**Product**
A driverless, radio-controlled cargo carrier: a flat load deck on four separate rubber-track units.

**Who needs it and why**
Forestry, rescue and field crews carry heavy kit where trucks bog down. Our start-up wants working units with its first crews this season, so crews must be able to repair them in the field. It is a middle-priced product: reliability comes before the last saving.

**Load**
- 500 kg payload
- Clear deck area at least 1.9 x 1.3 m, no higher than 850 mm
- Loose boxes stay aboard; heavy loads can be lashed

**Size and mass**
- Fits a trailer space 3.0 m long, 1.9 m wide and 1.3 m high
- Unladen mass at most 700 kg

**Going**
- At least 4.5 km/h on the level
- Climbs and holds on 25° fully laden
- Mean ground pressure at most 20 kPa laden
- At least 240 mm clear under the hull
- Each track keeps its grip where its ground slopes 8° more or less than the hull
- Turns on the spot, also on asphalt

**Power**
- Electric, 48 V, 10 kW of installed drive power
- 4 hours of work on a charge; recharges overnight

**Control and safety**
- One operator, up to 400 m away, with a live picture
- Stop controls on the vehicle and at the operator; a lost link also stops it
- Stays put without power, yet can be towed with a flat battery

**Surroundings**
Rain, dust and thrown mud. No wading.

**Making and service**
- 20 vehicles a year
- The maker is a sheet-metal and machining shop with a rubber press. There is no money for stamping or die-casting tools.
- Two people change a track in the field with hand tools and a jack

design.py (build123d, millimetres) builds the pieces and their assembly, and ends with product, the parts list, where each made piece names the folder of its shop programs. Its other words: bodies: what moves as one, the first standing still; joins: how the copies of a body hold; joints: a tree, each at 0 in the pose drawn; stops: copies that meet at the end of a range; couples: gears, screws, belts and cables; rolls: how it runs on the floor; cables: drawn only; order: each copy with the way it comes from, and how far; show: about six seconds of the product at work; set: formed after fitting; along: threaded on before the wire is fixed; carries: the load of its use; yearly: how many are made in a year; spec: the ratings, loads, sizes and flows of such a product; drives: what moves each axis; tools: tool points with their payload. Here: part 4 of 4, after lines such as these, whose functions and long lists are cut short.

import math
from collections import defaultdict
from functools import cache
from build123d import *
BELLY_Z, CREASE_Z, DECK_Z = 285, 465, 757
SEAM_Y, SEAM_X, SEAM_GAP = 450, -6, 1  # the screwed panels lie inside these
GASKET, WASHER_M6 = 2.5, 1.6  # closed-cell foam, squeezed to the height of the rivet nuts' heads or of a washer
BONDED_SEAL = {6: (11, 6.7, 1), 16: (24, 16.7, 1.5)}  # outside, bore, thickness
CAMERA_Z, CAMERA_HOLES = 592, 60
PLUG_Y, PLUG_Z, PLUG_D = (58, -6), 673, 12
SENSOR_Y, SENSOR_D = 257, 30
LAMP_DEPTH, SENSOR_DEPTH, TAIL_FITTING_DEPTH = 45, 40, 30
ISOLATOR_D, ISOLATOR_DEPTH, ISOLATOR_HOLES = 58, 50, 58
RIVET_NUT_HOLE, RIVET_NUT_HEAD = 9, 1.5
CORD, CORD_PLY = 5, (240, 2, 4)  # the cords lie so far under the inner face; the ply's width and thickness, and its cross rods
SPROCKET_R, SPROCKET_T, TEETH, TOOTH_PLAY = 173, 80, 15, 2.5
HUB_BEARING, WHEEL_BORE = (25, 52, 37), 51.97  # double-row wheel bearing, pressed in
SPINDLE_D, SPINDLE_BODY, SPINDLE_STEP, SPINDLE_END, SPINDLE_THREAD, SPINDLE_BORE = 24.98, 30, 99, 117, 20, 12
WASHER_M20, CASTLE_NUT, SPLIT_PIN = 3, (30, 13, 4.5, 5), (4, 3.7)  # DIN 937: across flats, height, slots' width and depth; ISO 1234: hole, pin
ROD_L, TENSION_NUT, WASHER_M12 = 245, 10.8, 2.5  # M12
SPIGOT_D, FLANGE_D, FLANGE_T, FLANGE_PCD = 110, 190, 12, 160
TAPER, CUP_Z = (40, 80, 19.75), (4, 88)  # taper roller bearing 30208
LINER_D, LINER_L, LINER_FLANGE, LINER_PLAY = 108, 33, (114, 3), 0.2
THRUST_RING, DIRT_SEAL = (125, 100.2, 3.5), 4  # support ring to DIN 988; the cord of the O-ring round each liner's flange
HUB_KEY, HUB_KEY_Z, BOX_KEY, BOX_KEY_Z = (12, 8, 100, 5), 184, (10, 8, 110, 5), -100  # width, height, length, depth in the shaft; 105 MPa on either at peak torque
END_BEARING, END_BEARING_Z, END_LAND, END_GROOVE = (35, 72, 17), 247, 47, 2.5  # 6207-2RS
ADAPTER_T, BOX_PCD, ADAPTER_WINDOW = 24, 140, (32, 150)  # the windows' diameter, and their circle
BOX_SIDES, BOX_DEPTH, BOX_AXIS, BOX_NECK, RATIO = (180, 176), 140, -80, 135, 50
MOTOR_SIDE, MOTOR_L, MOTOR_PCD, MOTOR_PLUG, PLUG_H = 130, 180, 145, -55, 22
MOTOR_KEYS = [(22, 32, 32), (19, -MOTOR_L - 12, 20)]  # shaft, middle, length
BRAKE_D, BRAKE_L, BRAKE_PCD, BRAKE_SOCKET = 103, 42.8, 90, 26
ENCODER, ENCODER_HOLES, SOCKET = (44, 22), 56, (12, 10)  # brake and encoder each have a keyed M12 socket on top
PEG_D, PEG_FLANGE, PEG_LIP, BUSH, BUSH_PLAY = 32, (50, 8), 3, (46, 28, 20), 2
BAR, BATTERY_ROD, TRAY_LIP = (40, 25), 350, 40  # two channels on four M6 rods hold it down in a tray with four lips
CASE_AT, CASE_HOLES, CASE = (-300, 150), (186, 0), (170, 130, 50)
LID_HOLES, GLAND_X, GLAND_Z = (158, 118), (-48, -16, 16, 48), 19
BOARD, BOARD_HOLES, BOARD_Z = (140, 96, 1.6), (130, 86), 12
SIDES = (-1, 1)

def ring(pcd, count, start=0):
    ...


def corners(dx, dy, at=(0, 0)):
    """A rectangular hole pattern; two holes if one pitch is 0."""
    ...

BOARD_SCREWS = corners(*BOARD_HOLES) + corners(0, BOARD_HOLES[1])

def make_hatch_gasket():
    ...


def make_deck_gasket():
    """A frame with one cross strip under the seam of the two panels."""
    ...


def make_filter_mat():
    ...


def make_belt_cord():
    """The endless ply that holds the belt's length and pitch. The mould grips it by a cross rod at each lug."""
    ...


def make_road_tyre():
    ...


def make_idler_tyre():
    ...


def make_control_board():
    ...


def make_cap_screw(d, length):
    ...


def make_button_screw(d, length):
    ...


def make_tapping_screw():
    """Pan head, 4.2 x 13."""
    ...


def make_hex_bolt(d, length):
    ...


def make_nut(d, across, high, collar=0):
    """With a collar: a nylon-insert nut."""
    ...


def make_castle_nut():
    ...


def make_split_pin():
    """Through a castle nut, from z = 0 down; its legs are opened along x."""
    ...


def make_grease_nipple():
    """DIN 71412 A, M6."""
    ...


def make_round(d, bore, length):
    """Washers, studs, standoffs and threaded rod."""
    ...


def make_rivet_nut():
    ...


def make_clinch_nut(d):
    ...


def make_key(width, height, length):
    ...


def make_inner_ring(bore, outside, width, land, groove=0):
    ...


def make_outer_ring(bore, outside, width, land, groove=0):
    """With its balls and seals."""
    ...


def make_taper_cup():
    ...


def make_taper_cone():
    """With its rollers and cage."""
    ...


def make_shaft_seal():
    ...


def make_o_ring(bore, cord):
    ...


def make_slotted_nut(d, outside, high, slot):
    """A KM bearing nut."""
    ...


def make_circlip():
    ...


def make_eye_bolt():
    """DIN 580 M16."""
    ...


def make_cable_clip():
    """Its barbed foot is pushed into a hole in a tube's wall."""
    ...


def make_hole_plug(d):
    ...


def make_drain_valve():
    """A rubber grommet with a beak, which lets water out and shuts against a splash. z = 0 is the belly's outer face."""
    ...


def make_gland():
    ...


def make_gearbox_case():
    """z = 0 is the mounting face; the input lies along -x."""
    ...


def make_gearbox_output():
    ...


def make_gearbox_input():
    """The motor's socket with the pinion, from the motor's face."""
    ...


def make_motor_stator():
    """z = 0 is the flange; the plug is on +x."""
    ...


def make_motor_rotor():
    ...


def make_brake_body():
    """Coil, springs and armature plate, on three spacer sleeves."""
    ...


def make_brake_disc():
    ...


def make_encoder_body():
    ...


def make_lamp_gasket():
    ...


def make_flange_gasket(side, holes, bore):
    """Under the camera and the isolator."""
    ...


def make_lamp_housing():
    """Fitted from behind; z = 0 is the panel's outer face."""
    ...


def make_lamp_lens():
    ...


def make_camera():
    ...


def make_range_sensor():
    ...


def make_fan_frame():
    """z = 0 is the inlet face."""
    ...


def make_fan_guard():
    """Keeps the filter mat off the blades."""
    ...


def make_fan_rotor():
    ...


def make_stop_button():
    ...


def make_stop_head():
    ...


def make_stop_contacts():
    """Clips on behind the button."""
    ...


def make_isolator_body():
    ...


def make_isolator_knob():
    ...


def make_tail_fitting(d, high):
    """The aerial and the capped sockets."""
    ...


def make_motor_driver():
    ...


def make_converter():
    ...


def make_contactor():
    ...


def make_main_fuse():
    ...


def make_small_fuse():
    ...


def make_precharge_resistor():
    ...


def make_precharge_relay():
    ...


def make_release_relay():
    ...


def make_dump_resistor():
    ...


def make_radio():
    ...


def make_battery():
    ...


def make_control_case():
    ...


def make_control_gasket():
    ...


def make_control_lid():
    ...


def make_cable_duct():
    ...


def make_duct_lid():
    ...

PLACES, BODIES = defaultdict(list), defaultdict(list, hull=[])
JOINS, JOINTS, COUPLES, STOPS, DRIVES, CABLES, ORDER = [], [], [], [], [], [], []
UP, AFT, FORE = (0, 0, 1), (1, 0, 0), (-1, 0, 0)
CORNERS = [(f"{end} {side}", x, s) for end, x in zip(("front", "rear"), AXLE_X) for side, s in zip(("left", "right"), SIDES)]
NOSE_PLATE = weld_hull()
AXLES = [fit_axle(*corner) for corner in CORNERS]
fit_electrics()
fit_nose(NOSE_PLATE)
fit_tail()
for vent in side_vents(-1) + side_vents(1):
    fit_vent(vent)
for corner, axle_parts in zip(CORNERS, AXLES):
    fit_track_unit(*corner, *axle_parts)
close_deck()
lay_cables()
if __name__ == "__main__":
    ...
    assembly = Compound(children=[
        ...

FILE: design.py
        *[at * make_road_tyre() for at in PLACES["Road tyre"]],  # Road tyre
        *[at * make_idler_tyre() for at in PLACES["Idler tyre"]],  # Idler tyre
        *[at * make_deck_gasket() for at in PLACES["Deck gasket"]],  # Deck gasket
        *[at * make_hatch_gasket() for at in PLACES["Hatch gasket"]],  # Hatch gasket
        *[at * make_filter_mat() for at in PLACES["Filter mat"]],  # Filter mat
        *[at * make_control_board() for at in PLACES["Control board"]],  # Control board
        *[at * make_cap_screw(5, 60) for at in PLACES["Cap screw M5x60"]],  # Cap screw M5x60
        *[at * make_cap_screw(8, 16) for at in PLACES["Cap screw M8x16"]],  # Cap screw M8x16
        *[at * make_cap_screw(8, 25) for at in PLACES["Cap screw M8x25"]],  # Cap screw M8x25
        *[at * make_cap_screw(10, 30) for at in PLACES["Cap screw M10x30"]],  # Cap screw M10x30
        *[at * make_button_screw(3, 8) for at in PLACES["Button screw M3x8"]],  # Button screw M3x8
        *[at * make_button_screw(4, 8) for at in PLACES["Button screw M4x8"]],  # Button screw M4x8
        *[at * make_button_screw(4, 10) for at in PLACES["Button screw M4x10"]],  # Button screw M4x10
        *[at * make_button_screw(5, 10) for at in PLACES["Button screw M5x10"]],  # Button screw M5x10
        *[at * make_button_screw(5, 12) for at in PLACES["Button screw M5x12"]],  # Button screw M5x12
        *[at * make_button_screw(6, 16) for at in PLACES["Button screw M6x16"]],  # Button screw M6x16
        *[at * make_button_screw(6, 20) for at in PLACES["Button screw M6x20"]],  # Button screw M6x20
        *[at * make_button_screw(8, 20) for at in PLACES["Button screw M8x20"]],  # Button screw M8x20
        *[at * make_hex_bolt(10, 40) for at in PLACES["Hex bolt M10x40"]],  # Hex bolt M10x40
        *[at * make_hex_bolt(12, 25) for at in PLACES["Hex bolt M12x25"]],  # Hex bolt M12x25
        *[at * make_hex_bolt(12, 60) for at in PLACES["Hex bolt M12x60"]],  # Hex bolt M12x60
        *[at * make_hex_bolt(12, 80) for at in PLACES["Hex bolt M12x80"]],  # Hex bolt M12x80
        *[at * make_tapping_screw() for at in PLACES["Duct screw"]],  # Duct screw
        *[at * make_nut(20, 30, 10) for at in PLACES["Axle nut"]],  # Axle nut
        *[at * make_nut(12, 18, TENSION_NUT) for at in PLACES["Tension nut"]],  # Tension nut
        *[at * make_nut(5, 8, 4.7) for at in PLACES["Nut M5"]],  # Nut M5
        *[at * make_nut(6, 10, 5.2, 1.8) for at in PLACES["Lock nut M6"]],  # Lock nut M6
        *[at * make_nut(4, 7, 3.2, 1.8) for at in PLACES["Lock nut M4"]],  # Lock nut M4
        *[at * make_round(12, 6.4, WASHER_M6) for at in PLACES["Washer M6"]],  # Washer M6
        *[at * make_round(24, 13, WASHER_M12) for at in PLACES["Washer M12"]],  # Washer M12
        *[at * make_round(37, 21, WASHER_M20) for at in PLACES["Washer M20"]],  # Washer M20
        *[at * make_round(4, 0, 35) for at in PLACES["Stud M4x35"]],  # Stud M4x35
        *[at * make_round(4, 0, 12) for at in PLACES["Stud M4x12"]],  # Stud M4x12
        *[at * make_round(5, 0, 16) for at in PLACES["Stud M5x16"]],  # Stud M5x16
        *[at * make_round(12, 0, -ROD_L) for at in PLACES["Tension rod"]],  # Tension rod
        *[at * make_round(6, 0, -BATTERY_ROD) for at in PLACES["Battery rod"]],  # Battery rod
        *[at * make_clinch_nut(4) for at in PLACES["Clinch nut M4"]],  # Clinch nut M4
        *[at * make_clinch_nut(5) for at in PLACES["Clinch nut M5"]],  # Clinch nut M5
        *[at * make_clinch_nut(6) for at in PLACES["Clinch nut M6"]],  # Clinch nut M6
        *[at * make_o_ring(SPIGOT_D, 3.55) for at in PLACES["O-ring"]],  # O-ring
        *[at * make_o_ring(LINER_FLANGE[0], DIRT_SEAL) for at in PLACES["Dirt seal"]],  # Dirt seal
        *[at * make_inner_ring(*END_BEARING, END_LAND, END_GROOVE) for at in PLACES["End bearing inner ring"]],  # End bearing inner ring
        *[at * make_outer_ring(*END_BEARING, END_LAND, END_GROOVE) for at in PLACES["End bearing outer ring"]],  # End bearing outer ring
        *[at * make_rivet_nut() for at in PLACES["Rivet nut"]],  # Rivet nut
        *[at * make_eye_bolt() for at in PLACES["Eye bolt"]],  # Eye bolt
        *[at * make_key(*HUB_KEY[:3]) for at in PLACES["Hub key"]],  # Hub key
        *[at * make_key(*BOX_KEY[:3]) for at in PLACES["Gearbox key"]],  # Gearbox key
        *[at * make_key(6, 6, MOTOR_KEYS[0][2]) for at in PLACES["Motor key"]],  # Motor key
        *[at * make_key(6, 6, MOTOR_KEYS[1][2]) for at in PLACES["Brake key"]],  # Brake key
        *[at * make_inner_ring(*HUB_BEARING, 35) for at in PLACES["Wheel bearing inner ring"]],  # Wheel bearing inner ring
        *[at * make_outer_ring(*HUB_BEARING, 35) for at in PLACES["Wheel bearing outer ring"]],  # Wheel bearing outer ring
        *[at * make_taper_cup() for at in PLACES["Taper cup"]],  # Taper cup
        *[at * make_taper_cone() for at in PLACES["Taper cone"]],  # Taper cone
        *[at * make_shaft_seal() for at in PLACES["Shaft seal"]],  # Shaft seal
        *[at * make_slotted_nut(TAPER[0], 58, 9, 6) for at in PLACES["Bearing nut"]],  # Bearing nut
        *[at * make_slotted_nut(END_BEARING[0], 52, 8, 5) for at in PLACES["Shaft nut"]],  # Shaft nut
        *[at * make_castle_nut() for at in PLACES["Castle nut"]],  # Castle nut
        *[at * make_split_pin() for at in PLACES["Split pin"]],  # Split pin
        *[at * make_grease_nipple() for at in PLACES["Grease nipple"]],  # Grease nipple
        *[at * make_round(*THRUST_RING) for at in PLACES["Thrust ring"]],  # Thrust ring
        *[at * make_circlip() for at in PLACES["Circlip"]],  # Circlip
        *[at * make_round(*BUSH) for at in PLACES["Stop bush"]],  # Stop bush
        *[at * make_belt_cord() for at in PLACES["Belt cord"]],  # Belt cord
        *[at * make_round(30, 10.5, 2.5) for at in PLACES["Large washer"]],  # Large washer
        *[at * make_round(18, 6.4, WASHER_M6) for at in PLACES["Large washer M6"]],  # Large washer M6
        *[at * make_round(*BONDED_SEAL[6]) for at in PLACES["Bonded seal M6"]],  # Bonded seal M6
        *[at * make_round(*BONDED_SEAL[16]) for at in PLACES["Bonded seal M16"]],  # Bonded seal M16
        *[at * make_cable_clip() for at in PLACES["Cable clip"]],  # Cable clip
        *[at * make_drain_valve() for at in PLACES["Drain plug"]],  # Drain plug
        *[at * make_hole_plug(PLUG_D) for at in PLACES["Blanking plug"]],  # Blanking plug
        *[at * make_gland() for at in PLACES["Cable gland"]],  # Cable gland
        *[at * make_gearbox_case() for at in PLACES["Gearbox case"]],  # Gearbox case
        *[at * make_gearbox_output() for at in PLACES["Gearbox output"]],  # Gearbox output
        *[at * make_gearbox_input() for at in PLACES["Gearbox input"]],  # Gearbox input
        *[at * make_motor_stator() for at in PLACES["Motor stator"]],  # Motor stator
        *[at * make_motor_rotor() for at in PLACES["Motor rotor"]],  # Motor rotor
        *[at * make_brake_body() for at in PLACES["Brake body"]],  # Brake body
        *[at * make_brake_disc() for at in PLACES["Brake disc"]],  # Brake disc
        *[at * make_encoder_body() for at in PLACES["Encoder body"]],  # Encoder body
        *[at * make_round(20, 9.96, ENCODER[1] - 3) for at in PLACES["Encoder hub"]],  # Encoder hub
        *[at * make_lamp_housing() for at in PLACES["Lamp housing"]],  # Lamp housing
        *[at * make_lamp_lens() for at in PLACES["Lamp lens"]],  # Lamp lens
        *[at * make_lamp_gasket() for at in PLACES["Lamp gasket"]],  # Lamp gasket
        *[at * make_camera() for at in PLACES["Camera"]],  # Camera
        *[at * make_flange_gasket(CAMERA_HOLES + 16, CAMERA_HOLES, 20) for at in PLACES["Camera gasket"]],  # Camera gasket
        *[at * make_range_sensor() for at in PLACES["Range sensor"]],  # Range sensor
        *[at * make_round(52, SENSOR_D - 1, 2.5) for at in PLACES["Sensor washer"]],  # Sensor washer
        *[at * make_nut(SENSOR_D, 36, 5) for at in PLACES["Sensor nut"]],  # Sensor nut
        *[at * make_fan_frame() for at in PLACES["Fan frame"]],  # Fan frame
        *[at * make_fan_guard() for at in PLACES["Fan guard"]],  # Fan guard
        *[at * make_fan_rotor() for at in PLACES["Fan rotor"]],  # Fan rotor
        *[at * make_stop_button() for at in PLACES["Stop button"]],  # Stop button
        *[at * make_stop_head() for at in PLACES["Stop head"]],  # Stop head
        *[at * make_stop_contacts() for at in PLACES["Stop contacts"]],  # Stop contacts
        *[at * make_isolator_knob() for at in PLACES["Isolator knob"]],  # Isolator knob
        *[at * make_isolator_body() for at in PLACES["Isolator body"]],  # Isolator body
        *[at * make_flange_gasket(ISOLATOR_HOLES + 14, ISOLATOR_HOLES, ISOLATOR_D + 1) for at in PLACES["Isolator gasket"]],  # Isolator gasket
        *[at * make_tail_fitting(80, 22) for at in PLACES["Aerial"]],  # Aerial
        *[at * make_tail_fitting(40, 24) for at in PLACES["Charging socket"]],  # Charging socket
        *[at * make_tail_fitting(34, 22) for at in PLACES["Release socket"]],  # Release socket
        *[at * make_nut(22, 27, 6) for at in PLACES["Panel nut"]],  # Panel nut
        *[at * make_motor_driver() for at in PLACES["Motor driver"]],  # Motor driver
        *[at * make_converter() for at in PLACES["Converter"]],  # Converter
        *[at * make_contactor() for at in PLACES["Contactor"]],  # Contactor
        *[at * make_main_fuse() for at in PLACES["Main fuse"]],  # Main fuse
        *[at * make_small_fuse() for at in PLACES["Small fuse"]],  # Small fuse
        *[at * make_precharge_resistor() for at in PLACES["Precharge resistor"]],  # Precharge resistor
        *[at * make_precharge_relay() for at in PLACES["Precharge relay"]],  # Precharge relay
        *[at * make_release_relay() for at in PLACES["Release relay"]],  # Release relay
        *[at * make_dump_resistor() for at in PLACES["Dump resistor"]],  # Dump resistor
        *[at * make_radio() for at in PLACES["Radio"]],  # Radio
        *[at * make_battery() for at in PLACES["Battery"]],  # Battery
        *[at * make_control_case() for at in PLACES["Control case"]],  # Control case
        *[at * make_control_gasket() for at in PLACES["Control gasket"]],  # Control gasket

        *[at * make_control_lid() for at in PLACES["Control lid"]],  # Control lid
        *[at * make_cable_duct() for at in PLACES["Cable duct"]],  # Cable duct
        *[at * make_duct_lid() for at in PLACES["Duct lid"]],  # Duct lid
    ])


def made(folder, material, finish):
    return {"folder": folder, "material": material, "finish": finish}


def bought(name, material, finish, grams, *threads):
    return {"bought": name, "material": material, "finish": finish, "grams": grams, **({"threads": list(threads)} if threads else {})}


def thread(male, d, pitch, start, end, at=(0, 0)):
    return {"male": male, "d": d, "pitch": pitch, "from": [*at, start], "to": [*at, end]}


def travel(ahead, seconds):
    turn = round(-math.degrees(ahead / (SPROCKET_R + CORD)), 1)
    return {"move": {**{f"{name} drive": turn for name, _, _ in CORNERS}, "roll": ahead}, "seconds": seconds}


AL_SHEET, AL_TUBE, AL_BAR, AL_CAST = "aluminium 5052-H32", "aluminium 6063-T6", "aluminium 6061-T6", "aluminium A356"
SAND, BLACK, RUBBER, PLASTIC, ZINC, ANODISED = "#a8957c paint", "#1b1b1d paint", "black rubber", "black plastic", "zinc steel", "black anodised aluminium"
WHEEL_BEARING = "sealed double-row wheel bearing DAC25520037, 25 x 52 x 37"
TAPER_BEARING = "taper roller bearing 30208, 40 x 80 x 19.75"
END_BALL_BEARING = "sealed deep-groove ball bearing 6207-2RS, 35 x 72 x 17"
GEARBOX = "right-angle hypoid gearbox (reducer) 50:1, 550 N m, hollow shaft 35, for a 130 mm motor flange"
MOTOR = "brushless motor 48 V 2.5 kW, 4000 rpm, 6 N m (15 peak), 130 mm flange, with Hall sensors, a winding thermistor and a second shaft end"
BRAKE = "spring-applied brake 8 N m, 24 V 25 W, bore 19, 103 x 42.8"
SHAFT_ENCODER = "incremental kit encoder 5 V, 1024 lines, push-on hub for a 10 mm shaft"
LAMP = "flush LED driving lamp 24 V 18 W, 136 x 68, IP67, with its gasket"
FAN = "axial fan 120 x 120 x 25, 24 V 10 W, 190 m3/h, 105 Pa"
STOP_BUTTON = "emergency stop switch, latching red mushroom 40 mm, 22 mm panel hole, 2 NC, IP65"
ISOLATOR = "battery isolator switch 48 V 300 A with detents, 72 mm flange, 59 mm panel hole, with its gasket"
CAMERA = "flange-mount driving camera 24 V 2 W, IP67, with its gasket"
DUCT = "cable duct 60 x 40 with snap-on lid, cut to length"
CONTROL_CASE = "die-cast enclosure 170 x 130 x 53 with gasketed lid, IP66"

product = {
    "name": "Four-track unmanned ground vehicle",
    "yearly": 20,
    "pieces": {
        "Left side": made("left_side", AL_SHEET, SAND),
        "Right side": made("right_side", AL_SHEET, SAND),
        "Nose plate": made("nose_plate", AL_SHEET, SAND),
        "Tail plate": made("tail_plate", AL_SHEET, SAND),
        "Belly plate": made("belly_plate", AL_SHEET, SAND),
        "Cheek": made("cheek", AL_SHEET, SAND),
        "Left wing": made("left_wing", AL_SHEET, SAND),
        "Right wing": made("right_wing", AL_SHEET, SAND),
        "Front panel": made("front_panel", AL_SHEET, SAND),
        "Rear panel": made("rear_panel", AL_SHEET, SAND),
        "Hatch": made("hatch", AL_SHEET, SAND),
        "Vent": made("vent", AL_SHEET, SAND),
        "Louvre baffle": made("louvre_baffle", AL_SHEET, SAND),
        "Vent baffle": made("vent_baffle", AL_SHEET, SAND),
        "Axle pad": made("axle_pad", AL_SHEET, SAND),
        "Outrigger": made("outrigger", AL_SHEET, SAND),
        "Battery tray": made("battery_tray", AL_SHEET, SAND),
        "Rail post": made("rail_post", AL_SHEET, SAND),
        "End rail": made("end_rail", AL_SHEET, SAND),
        "Side rail": made("side_rail", AL_SHEET, SAND),
        "Front lower rail": made("front_lower_rail", AL_SHEET, SAND),
        "Front upper rail": made("front_upper_rail", AL_SHEET, SAND),
        "Rear lower rail": made("rear_lower_rail", AL_SHEET, SAND),
        "Rear upper rail": made("rear_upper_rail", AL_SHEET, SAND),
        "Side strip": made("side_strip", AL_SHEET, SAND),
        "End strip": made("end_strip", AL_SHEET, SAND),
        "Cover face": made("cover_face", AL_SHEET, SAND),
        "Cover rim": made("cover_rim", AL_SHEET, SAND),
        "Longeron": made("longeron", AL_TUBE, SAND),
        "Deck bearer": made("deck_bearer", AL_TUBE, SAND),
        "Edge bearer": made("edge_bearer", AL_TUBE, SAND),
        "Floor tube": made("floor_tube", AL_TUBE, SAND),
        "Panel rib": made("panel_rib", AL_TUBE, SAND),
        "Hatch trimmer": made("hatch_trimmer", AL_TUBE, SAND),
        "Hatch rib": made("hatch_rib", AL_TUBE, SAND),
        "Eye block": made("eye_block", AL_BAR, SAND),
        "Beam plate": made("beam_plate", AL_BAR, SAND),
        "Inner side plate": made("inner_side_plate", AL_BAR, SAND),
        "Outer side plate": made("outer_side_plate", AL_BAR, SAND),
        "Stop arm": made("stop_arm", AL_BAR, SAND),
        "Frame spacer": made("frame_spacer", AL_BAR, SAND),
        "Pivot sleeve": made("pivot_sleeve", AL_BAR, SAND),
        "Bearing carrier": made("bearing_carrier", AL_BAR, SAND),
        "Battery bar": made("battery_bar", AL_SHEET, "aluminium"),
        "Heat plate": made("heat_plate", AL_SHEET, "aluminium"),
        "Encoder plate": made("encoder_plate", AL_SHEET, "aluminium"),
        "Gearbox adapter": made("gearbox_adapter", AL_BAR, ANODISED),
        "Sprocket hub": made("sprocket_hub", "steel C45", ZINC),
        "Sprocket sleeve": made("sprocket_sleeve", AL_BAR, ANODISED),
        "Wheel spacer": made("wheel_spacer", AL_BAR, ANODISED),
        "Hub spacer": made("hub_spacer", AL_BAR, ANODISED),
        "Cover spacer": made("cover_spacer", AL_BAR, ANODISED),
        "Spring seat": made("spring_seat", AL_BAR, ANODISED),
        "Tension anchor": made("tension_anchor", AL_BAR, ANODISED),
        "Hub cap": made("hub_cap", AL_BAR, BLACK),
        "Road wheel": made("road_wheel", AL_CAST, BLACK),
        "Idler wheel": made("idler_wheel", AL_CAST, BLACK),
        "Axle tube": made("axle_tube", "aluminium 7075-T6", "dark grey anodised aluminium"),
        "Drive shaft": made("drive_shaft", "alloy steel 42CrMo4", "ground steel"),
        "Wheel axle": made("wheel_axle", "steel C45", ZINC),
        "Frame pin": made("frame_pin", "steel C45", ZINC),
        "Tension axle": made("tension_axle", "steel C45", ZINC),
        "Stop peg": made("stop_peg", "steel C45", ZINC),
        "Recoil spring": made("recoil_spring", "spring steel", "blackened steel"),
        "Pivot liner": made("pivot_liner", "acetal (POM)", "white plastic"),
        "Slide block": made("slide_block", "acetal (POM)", PLASTIC),
        "Sprocket": made("sprocket", "HDPE", "black plastic"),
        "Track belt": made("track_belt", "rubber NR", RUBBER),
        "Road tyre": made("road_tyre", "rubber NR", RUBBER),
        "Idler tyre": made("idler_tyre", "rubber NR", RUBBER),
        "Deck gasket": made("deck_gasket", "foam", "black foam"),
        "Hatch gasket": made("hatch_gasket", "foam", "black foam"),
        "Filter mat": made("filter_mat", "foam", "black foam"),
        "Control board": made("control_board", "FR4", "green plastic"),
        "Cap screw M5x60": {"bought": "ISO4762 M5x60", "finish": ZINC},
        "Cap screw M8x16": {"bought": "ISO4762 M8x16", "finish": ZINC},
        "Cap screw M8x25": {"bought": "ISO4762 M8x25", "finish": ZINC},
        "Cap screw M10x30": {"bought": "ISO4762 M10x30", "finish": ZINC},
        "Button screw M3x8": {"bought": "ISO7380 M3x8", "finish": ZINC},
        "Button screw M4x8": {"bought": "ISO7380 M4x8", "finish": ZINC},
        "Button screw M4x10": {"bought": "ISO7380 M4x10", "finish": ZINC},
        "Button screw M5x10": {"bought": "ISO7380 M5x10", "finish": ZINC},
        "Button screw M5x12": {"bought": "ISO7380 M5x12", "finish": ZINC},
        "Button screw M6x16": {"bought": "ISO7380 M6x16", "finish": ZINC},
        "Button screw M6x20": {"bought": "ISO7380 M6x20", "finish": ZINC},
        "Button screw M8x20": {"bought": "ISO7380 M8x20", "finish": ZINC},
        "Hex bolt M10x40": {"bought": "ISO4017 M10x40"},
        "Hex bolt M12x25": {"bought": "ISO4017 M12x25"},
        "Hex bolt M12x60": {"bought": "ISO4017 M12x60"},
        "Hex bolt M12x80": {"bought": "ISO4017 M12x80"},
        "Duct screw": {"bought": "TAPPING 4.2x13"},
        "Axle nut": {"bought": "ISO4035 M20x1.5"},
        "Tension nut": {"bought": "ISO4032 M12"},
        "Nut M5": {"bought": "ISO4032 M5"},
        "Lock nut M6": {"bought": "ISO7040 M6"},
        "Lock nut M4": {"bought": "ISO10511 M4"},
        "Washer M6": {"bought": "ISO7089 M6"},
        "Washer M12": {"bought": "ISO7089 M12"},
        "Washer M20": {"bought": "ISO7089 M20"},
        "Stud M4x35": {"bought": "STUD M4x35"},
        "Stud M4x12": {"bought": "STUD M4x12"},
        "Stud M5x16": {"bought": "STUD M5x16"},
        "Tension rod": {"bought": "ROD M12x245"},
        "Battery rod": {"bought": "ROD M6x350"},
        "Clinch nut M4": {"bought": "CLINCH M4"},
        "Clinch nut M5": {"bought": "CLINCH M5"},
        "Clinch nut M6": {"bought": "CLINCH M6"},
        "O-ring": {"bought": "ORING 110x3.55"},
        "Dirt seal": {"bought": "ORING 114x4"},
        "End bearing inner ring": bought(END_BALL_BEARING, "bearing steel 100Cr6", "ground steel", 95),
        "End bearing outer ring": bought(END_BALL_BEARING, "bearing steel 100Cr6", "ground steel", 195),
        "Rivet nut": bought("blind rivet nut M6, flat head, sheet 0.5-3, steel", "zinc steel", ZINC, 4.3, thread(False, 6, 1, RIVET_NUT_HEAD, -14)),
        "Eye bolt": bought("eye bolt DIN580 M16, 700 kg, steel C15E, zinc-plated", "forged steel C15E", ZINC, 273, thread(True, 16, 2, -27, 0)),
        "Hub key": bought("parallel key DIN6885 A 12 x 8 x 100, steel C45", "steel C45", "bright steel", 73),
        "Gearbox key": bought("parallel key DIN6885 A 10 x 8 x 110, steel C45", "steel C45", "bright steel", 67),
        "Motor key": bought("parallel key DIN6885 A 6 x 6 x 32, steel C45", "steel C45", "bright steel", 8.7),
        "Brake key": bought("parallel key DIN6885 A 6 x 6 x 20, steel C45", "steel C45", "bright steel", 5.3),
        "Wheel bearing inner ring": bought(WHEEL_BEARING, "bearing steel 100Cr6", "ground steel", 120),
        "Wheel bearing outer ring": bought(WHEEL_BEARING, "bearing steel 100Cr6", "ground steel", 190),
        "Taper cup": bought(TAPER_BEARING, "bearing steel 100Cr6", "ground steel", 139),
        "Taper cone": bought(TAPER_BEARING, "bearing steel 100Cr6", "ground steel", 281),
        "Shaft seal": bought("rotary shaft seal 50 x 80 x 8, type AS, nbr", "rubber", RUBBER, 48),
        "Bearing nut": bought("self-locking slotted bearing nut KM8, M40 x 1.5", "steel C45", "blackened steel", 85, thread(False, 40, 1.5, 0, 9)),
        "Shaft nut": bought("self-locking slotted bearing nut KM7, M35 x 1.5", "steel C45", "blackened steel", 60, thread(False, 35, 1.5, 0, 8)),
        "Castle nut": bought("thin castle nut DIN 937 M20 x 1.5, zinc steel", "zinc steel", ZINC, 41, thread(False, SPINDLE_THREAD, 1.5, 0, CASTLE_NUT[1])),
        "Split pin": {**bought("opened split pin ISO1234 4 x 40, zinc-plated steel", "mild steel", ZINC, 4), "set": True},  # its legs are bent apart once it is in
        "Grease nipple": bought("straight cone-head grease nipple, M6 x 1, DIN 71412", "zinc steel", ZINC, 3.1, thread(True, 6, 1, -5.5, 0)),
        "Thrust ring": bought("support ring DIN 988 S 100 x 125 x 3.5, hardened and ground", "spring steel", ZINC, 120),
        "Circlip": bought("shaft circlip DIN 471 100 x 3, groove 96.5 x 3.15", "spring steel", "blackened spring steel", 51),
        "Stop bush": bought("polyurethane bush 28 x 46 x 20, 95 Shore A", "polyurethane rubber", RUBBER, 25),
        "Belt cord": bought("endless rubberised aramid cord ply 240 x 2, 2685 round, 100 kN, with glass-fibre cross rods, for curing into a belt", "aramid cord in rubber", RUBBER, 1600),
        "Large washer": bought("large washer ISO7093 M10, 30 x 2.5, zinc steel", "zinc steel", ZINC, 12),
        "Large washer M6": bought("large washer ISO7093 M6, 18 x 1.6, zinc steel", "zinc steel", ZINC, 2.8),
        "Bonded seal M6": bought("bonded seal M6, 6.7 x 11 x 1, nitrile lip", "zinc steel", ZINC, 0.35),
        "Bonded seal M16": bought("bonded seal M16, 16.7 x 24 x 1.5, nitrile lip", "zinc steel", ZINC, 2),
        "Cable clip": bought("push-in cable clip 22 x 9 for a 5 mm hole", "pa66", PLASTIC, 1.2),
        "Drain plug": bought("duckbill drain valve for a 20 mm hole, panel 3", "rubber EPDM", RUBBER, 2.5),
        "Blanking plug": bought("hole plug 12 mm, flat head 15.5, panel 0.8 to 3.2", "pa66", PLASTIC, 0.6),
        "Cable gland": bought("cable gland M12 x 1.5, cable 3 to 6.5 mm, nylon, IP68", "pa6", "grey plastic", 4, thread(True, 12, 1.5, 0, -8)),
        "Gearbox case": bought(GEARBOX, "die-cast aluminium", "blue paint", 7200, *[thread(False, 10, 1.5, 0, -18, p) for p in ring(BOX_PCD, 4, 45)],
                               *[{**thread(False, 8, 1.25, 0, 0), "from": [-BOX_NECK, y, BOX_AXIS + z], "to": [12 - BOX_NECK, y, BOX_AXIS + z]} for y, z in ring(MOTOR_PCD, 4, 45)]),
        "Gearbox output": bought(GEARBOX, "case-hardened steel", "ground steel", 3900),
        "Gearbox input": bought(GEARBOX, "case-hardened steel", "ground steel", 900),
        "Motor stator": bought(MOTOR, "aluminium, electrical steel and copper, cast-iron end shield", BLACK, 5600, *[thread(False, 5, 0.8, -MOTOR_L, 17 - MOTOR_L, p) for p in ring(BRAKE_PCD, 3, 60)]),
        "Motor rotor": bought(MOTOR, "steel and magnets", "ground steel", 2400),
        "Brake body": bought(BRAKE, "mild steel S235", ZINC, 1356),
        "Brake disc": bought(BRAKE, "steel hub, aluminium disc with linings", "black linings", 144),
        "Encoder body": bought(SHAFT_ENCODER, "aluminium", BLACK, 85),
        "Encoder hub": bought(SHAFT_ENCODER, "stainless steel 303", "bright steel", 35),
        "Lamp housing": bought(LAMP, "die-cast aluminium", "chrome", 380),
        "Lamp lens": bought(LAMP, "PC", "clear", 42),
        "Lamp gasket": bought(LAMP, "rubber EPDM", RUBBER, 5),
        "Camera": bought(CAMERA, "aluminium", BLACK, 210),
        "Camera gasket": bought(CAMERA, "rubber EPDM", RUBBER, 6),
        "Range sensor": bought("ultrasonic range sensor M30 x 1.5, 24 V 1 W, RS-485, IP67", "pbt", PLASTIC, 95, thread(True, SENSOR_D, 1.5, 0, -SENSOR_DEPTH)),
        "Sensor washer": bought("rubber sealing washer 29 x 52 x 2.5", "rubber EPDM", RUBBER, 4),
        "Sensor nut": bought("thin lock nut M30 x 1.5", "pa6", PLASTIC, 3, thread(False, SENSOR_D, 1.5, 0, 5)),
        "Fan frame": bought(FAN, "pbt, glass-filled", PLASTIC, 120),
        "Fan guard": bought("flat finger guard for a 120 mm fan", "aluminium", BLACK, 28),
        "Fan rotor": bought(FAN, "pbt, glass-filled", "dark grey plastic", 80),
        "Stop button": bought(STOP_BUTTON, "pa6", "yellow plastic", 14, thread(True, 22, 1.5, -0.5, -13)),
        "Stop head": bought(STOP_BUTTON, "pa6", "red plastic", 14),
        "Stop contacts": bought(STOP_BUTTON, "pa6", "grey plastic", 28),
        "Isolator knob": bought(ISOLATOR, "pa6", "red plastic", 45),
        "Isolator body": bought(ISOLATOR, "pa6 and copper", PLASTIC, 260),
        "Isolator gasket": bought(ISOLATOR, "rubber EPDM", RUBBER, 3),
        "Aerial": bought("puck aerial 2.4 GHz, 22 mm panel mount, IP67", "asa", PLASTIC, 110, thread(True, 22, 1.5, -0.5, -TAIL_FITTING_DEPTH)),
        "Charging socket": bought("charging socket with cap, 2 poles, 60 V 40 A, 22 mm panel mount, IP67", "pa6 and brass", PLASTIC, 55, thread(True, 22, 1.5, -0.5, -TAIL_FITTING_DEPTH)),
        "Release socket": bought("keyed 24 V socket with cap, 2 poles, 10 A, 22 mm panel mount, IP67", "pa6 and brass", PLASTIC, 35, thread(True, 22, 1.5, -0.5, -TAIL_FITTING_DEPTH)),
        "Panel nut": bought("panel nut M22 x 1.5", "pa6", "grey plastic", 3, thread(False, 22, 1.5, 0, 6)),
        "Motor driver": bought("dual brushless motor driver 48 V, 2 x 75 A (2 x 150 A peak), RS-485 and CAN, enable and thermistor inputs, two 24 V brake outputs, 50 A brake chopper with an input for its resistor's thermal switch",
                               "aluminium", BLACK, 1900),
        "Converter": bought("DC-DC converter 48 V to 24 V 120 W, fused input, IP67", "aluminium", "aluminium", 480),
        "Contactor": bought("sealed DC contactor 400 A, coil 24 V 0.4 A", "pbt and copper", PLASTIC, 450),
        "Main fuse": bought("ANL fuse 250 A 80 V in its covered holder", "pa6 and copper", PLASTIC, 170),
        "Small fuse": bought("fuse 10 A 80 V in its covered holder", "pa6 and copper", PLASTIC, 35),
        "Precharge resistor": bought("aluminium-clad resistor 10 ohm 50 W", "aluminium", "gold anodised aluminium", 35),
        "Precharge relay": bought("voltage-sensing precharge relay 48 V 10 A, 24 V control, with a contactor output and a welded-contact check", "pbt and copper", PLASTIC, 120),
        "Release relay": bought("changeover relay, 4 circuits of 24 V 5 A, coil 24 V, in a sealed case", "pbt and copper", PLASTIC, 180),
        "Dump resistor": bought("aluminium-clad braking resistor 1.2 ohm 500 W, IP65, with a thermal switch", "aluminium", "aluminium", 1000),
        "Radio": bought("2.4 GHz control and video radio, 24 V 5 W, 9 channels, 500 m, with a failsafe stop relay", "aluminium", BLACK, 140),
        "Battery": bought("LiFePO4 battery 48 V 200 Ah in a steel case, with 300 A protection (BMS), thermistors, sunk sockets, a fused charge port and two lifting handles", "steel case, lithium iron phosphate cells", "dark blue paint", 84000),
        "Control case": bought(CONTROL_CASE, "die-cast aluminium", "grey paint", 520, *[thread(False, 3, 0.5, BOARD_Z, BOARD_Z - 9, p) for p in BOARD_SCREWS],
                               *[thread(False, 4, 0.7, CASE[2], CASE[2] - 9, p) for p in corners(*LID_HOLES)],
                               *[{**thread(False, 12, 1.5, 0, 0), "from": [x, s * CASE[1] / 2, GLAND_Z], "to": [x, s * (CASE[1] / 2 - 4), GLAND_Z]} for x in GLAND_X for s in SIDES]),
        "Control gasket": bought(CONTROL_CASE, "rubber EPDM", RUBBER, 3),
        "Control lid": bought(CONTROL_CASE, "die-cast aluminium", "grey paint", 175),
        "Cable duct": bought(DUCT, "PVC", "grey plastic", 200),
        "Duct lid": bought(DUCT, "PVC", "grey plastic", 65),
    },
    "bodies": BODIES,
    "joins": JOINS,
    "joints": JOINTS,
    "stops": STOPS,
    "couples": COUPLES,
    "drives": DRIVES,
    "rolls": {"along": list(FORE), "wheels": []},
    "tools": [{"on": "Rear panel-1", "at": [SEAM_X + 100, 0, DECK_Z], "payload_kg": 500}],
    "carries": [{"on": ["Front panel-1", "Rear panel-1", "Left wing-1", "Right wing-1"], "newtons": 4900}],
    # 48 V, 240 A (the drivers limit it to 280 A): battery > fuse 250 A > isolator > contactor > two drivers; 70 mm2, then 35 mm2 to each
    # 48 V, 3 A: contactor's line side > fuse 10 A > converter, and > precharge relay > 10 ohm > contactor's load side; at 90% the relay closes the contactor
    # 56 V, 47 A: each driver's chopper > its dump resistor, 2 x 10 mm2; the two take 5.2 kW from a descent when the battery is full
    # Each dump resistor's thermal switch > its driver's input, 2 x 0.5 mm2: when it opens, the drivers slow the descent to 500 W a resistor
    # 54.6 V, 40 A: charging socket > battery's fused charge port, 2 x 6 mm2
    # 24 V, 5 A: converter > control board > lamps 1.5 A, fans 0.85 A, precharge relay and contactor coil 0.45 A, radio and camera 0.3 A, two range sensors 0.1 A
    # 24 V, 4.2 A from outside: release socket > release relay, which then takes the four brakes off the drivers and opens them, for towing
    # 5 V, 0.1 A: regulator on the control board > processor and RS-485 line (drivers, range sensors); the radio has a serial line
    # Each driver feeds its side's two motors (60 A, 122 A peak; 3 x 16 mm2, Hall and thermistor leads in one cable), encoders (5 V) and, through the release relay, brakes (24 V 1.04 A)
    # All three stop buttons and the radio's stop relay lie in series with the precharge relay and the contactor's coil, and the drivers' enable inputs across that:
    # an open loop cuts both ways to the drivers and closes the brakes, also while the motors generate downhill
    "cables": CABLES,
    "order": ORDER,
    "show": [{"light": True, "seconds": 0.5}, travel(1500, 2.5), travel(-500, 2.5), travel(0, 1)],
    "spec": {"grams": 520000, "volts": 48, "watts": 10000, "run_hours": 4},
}
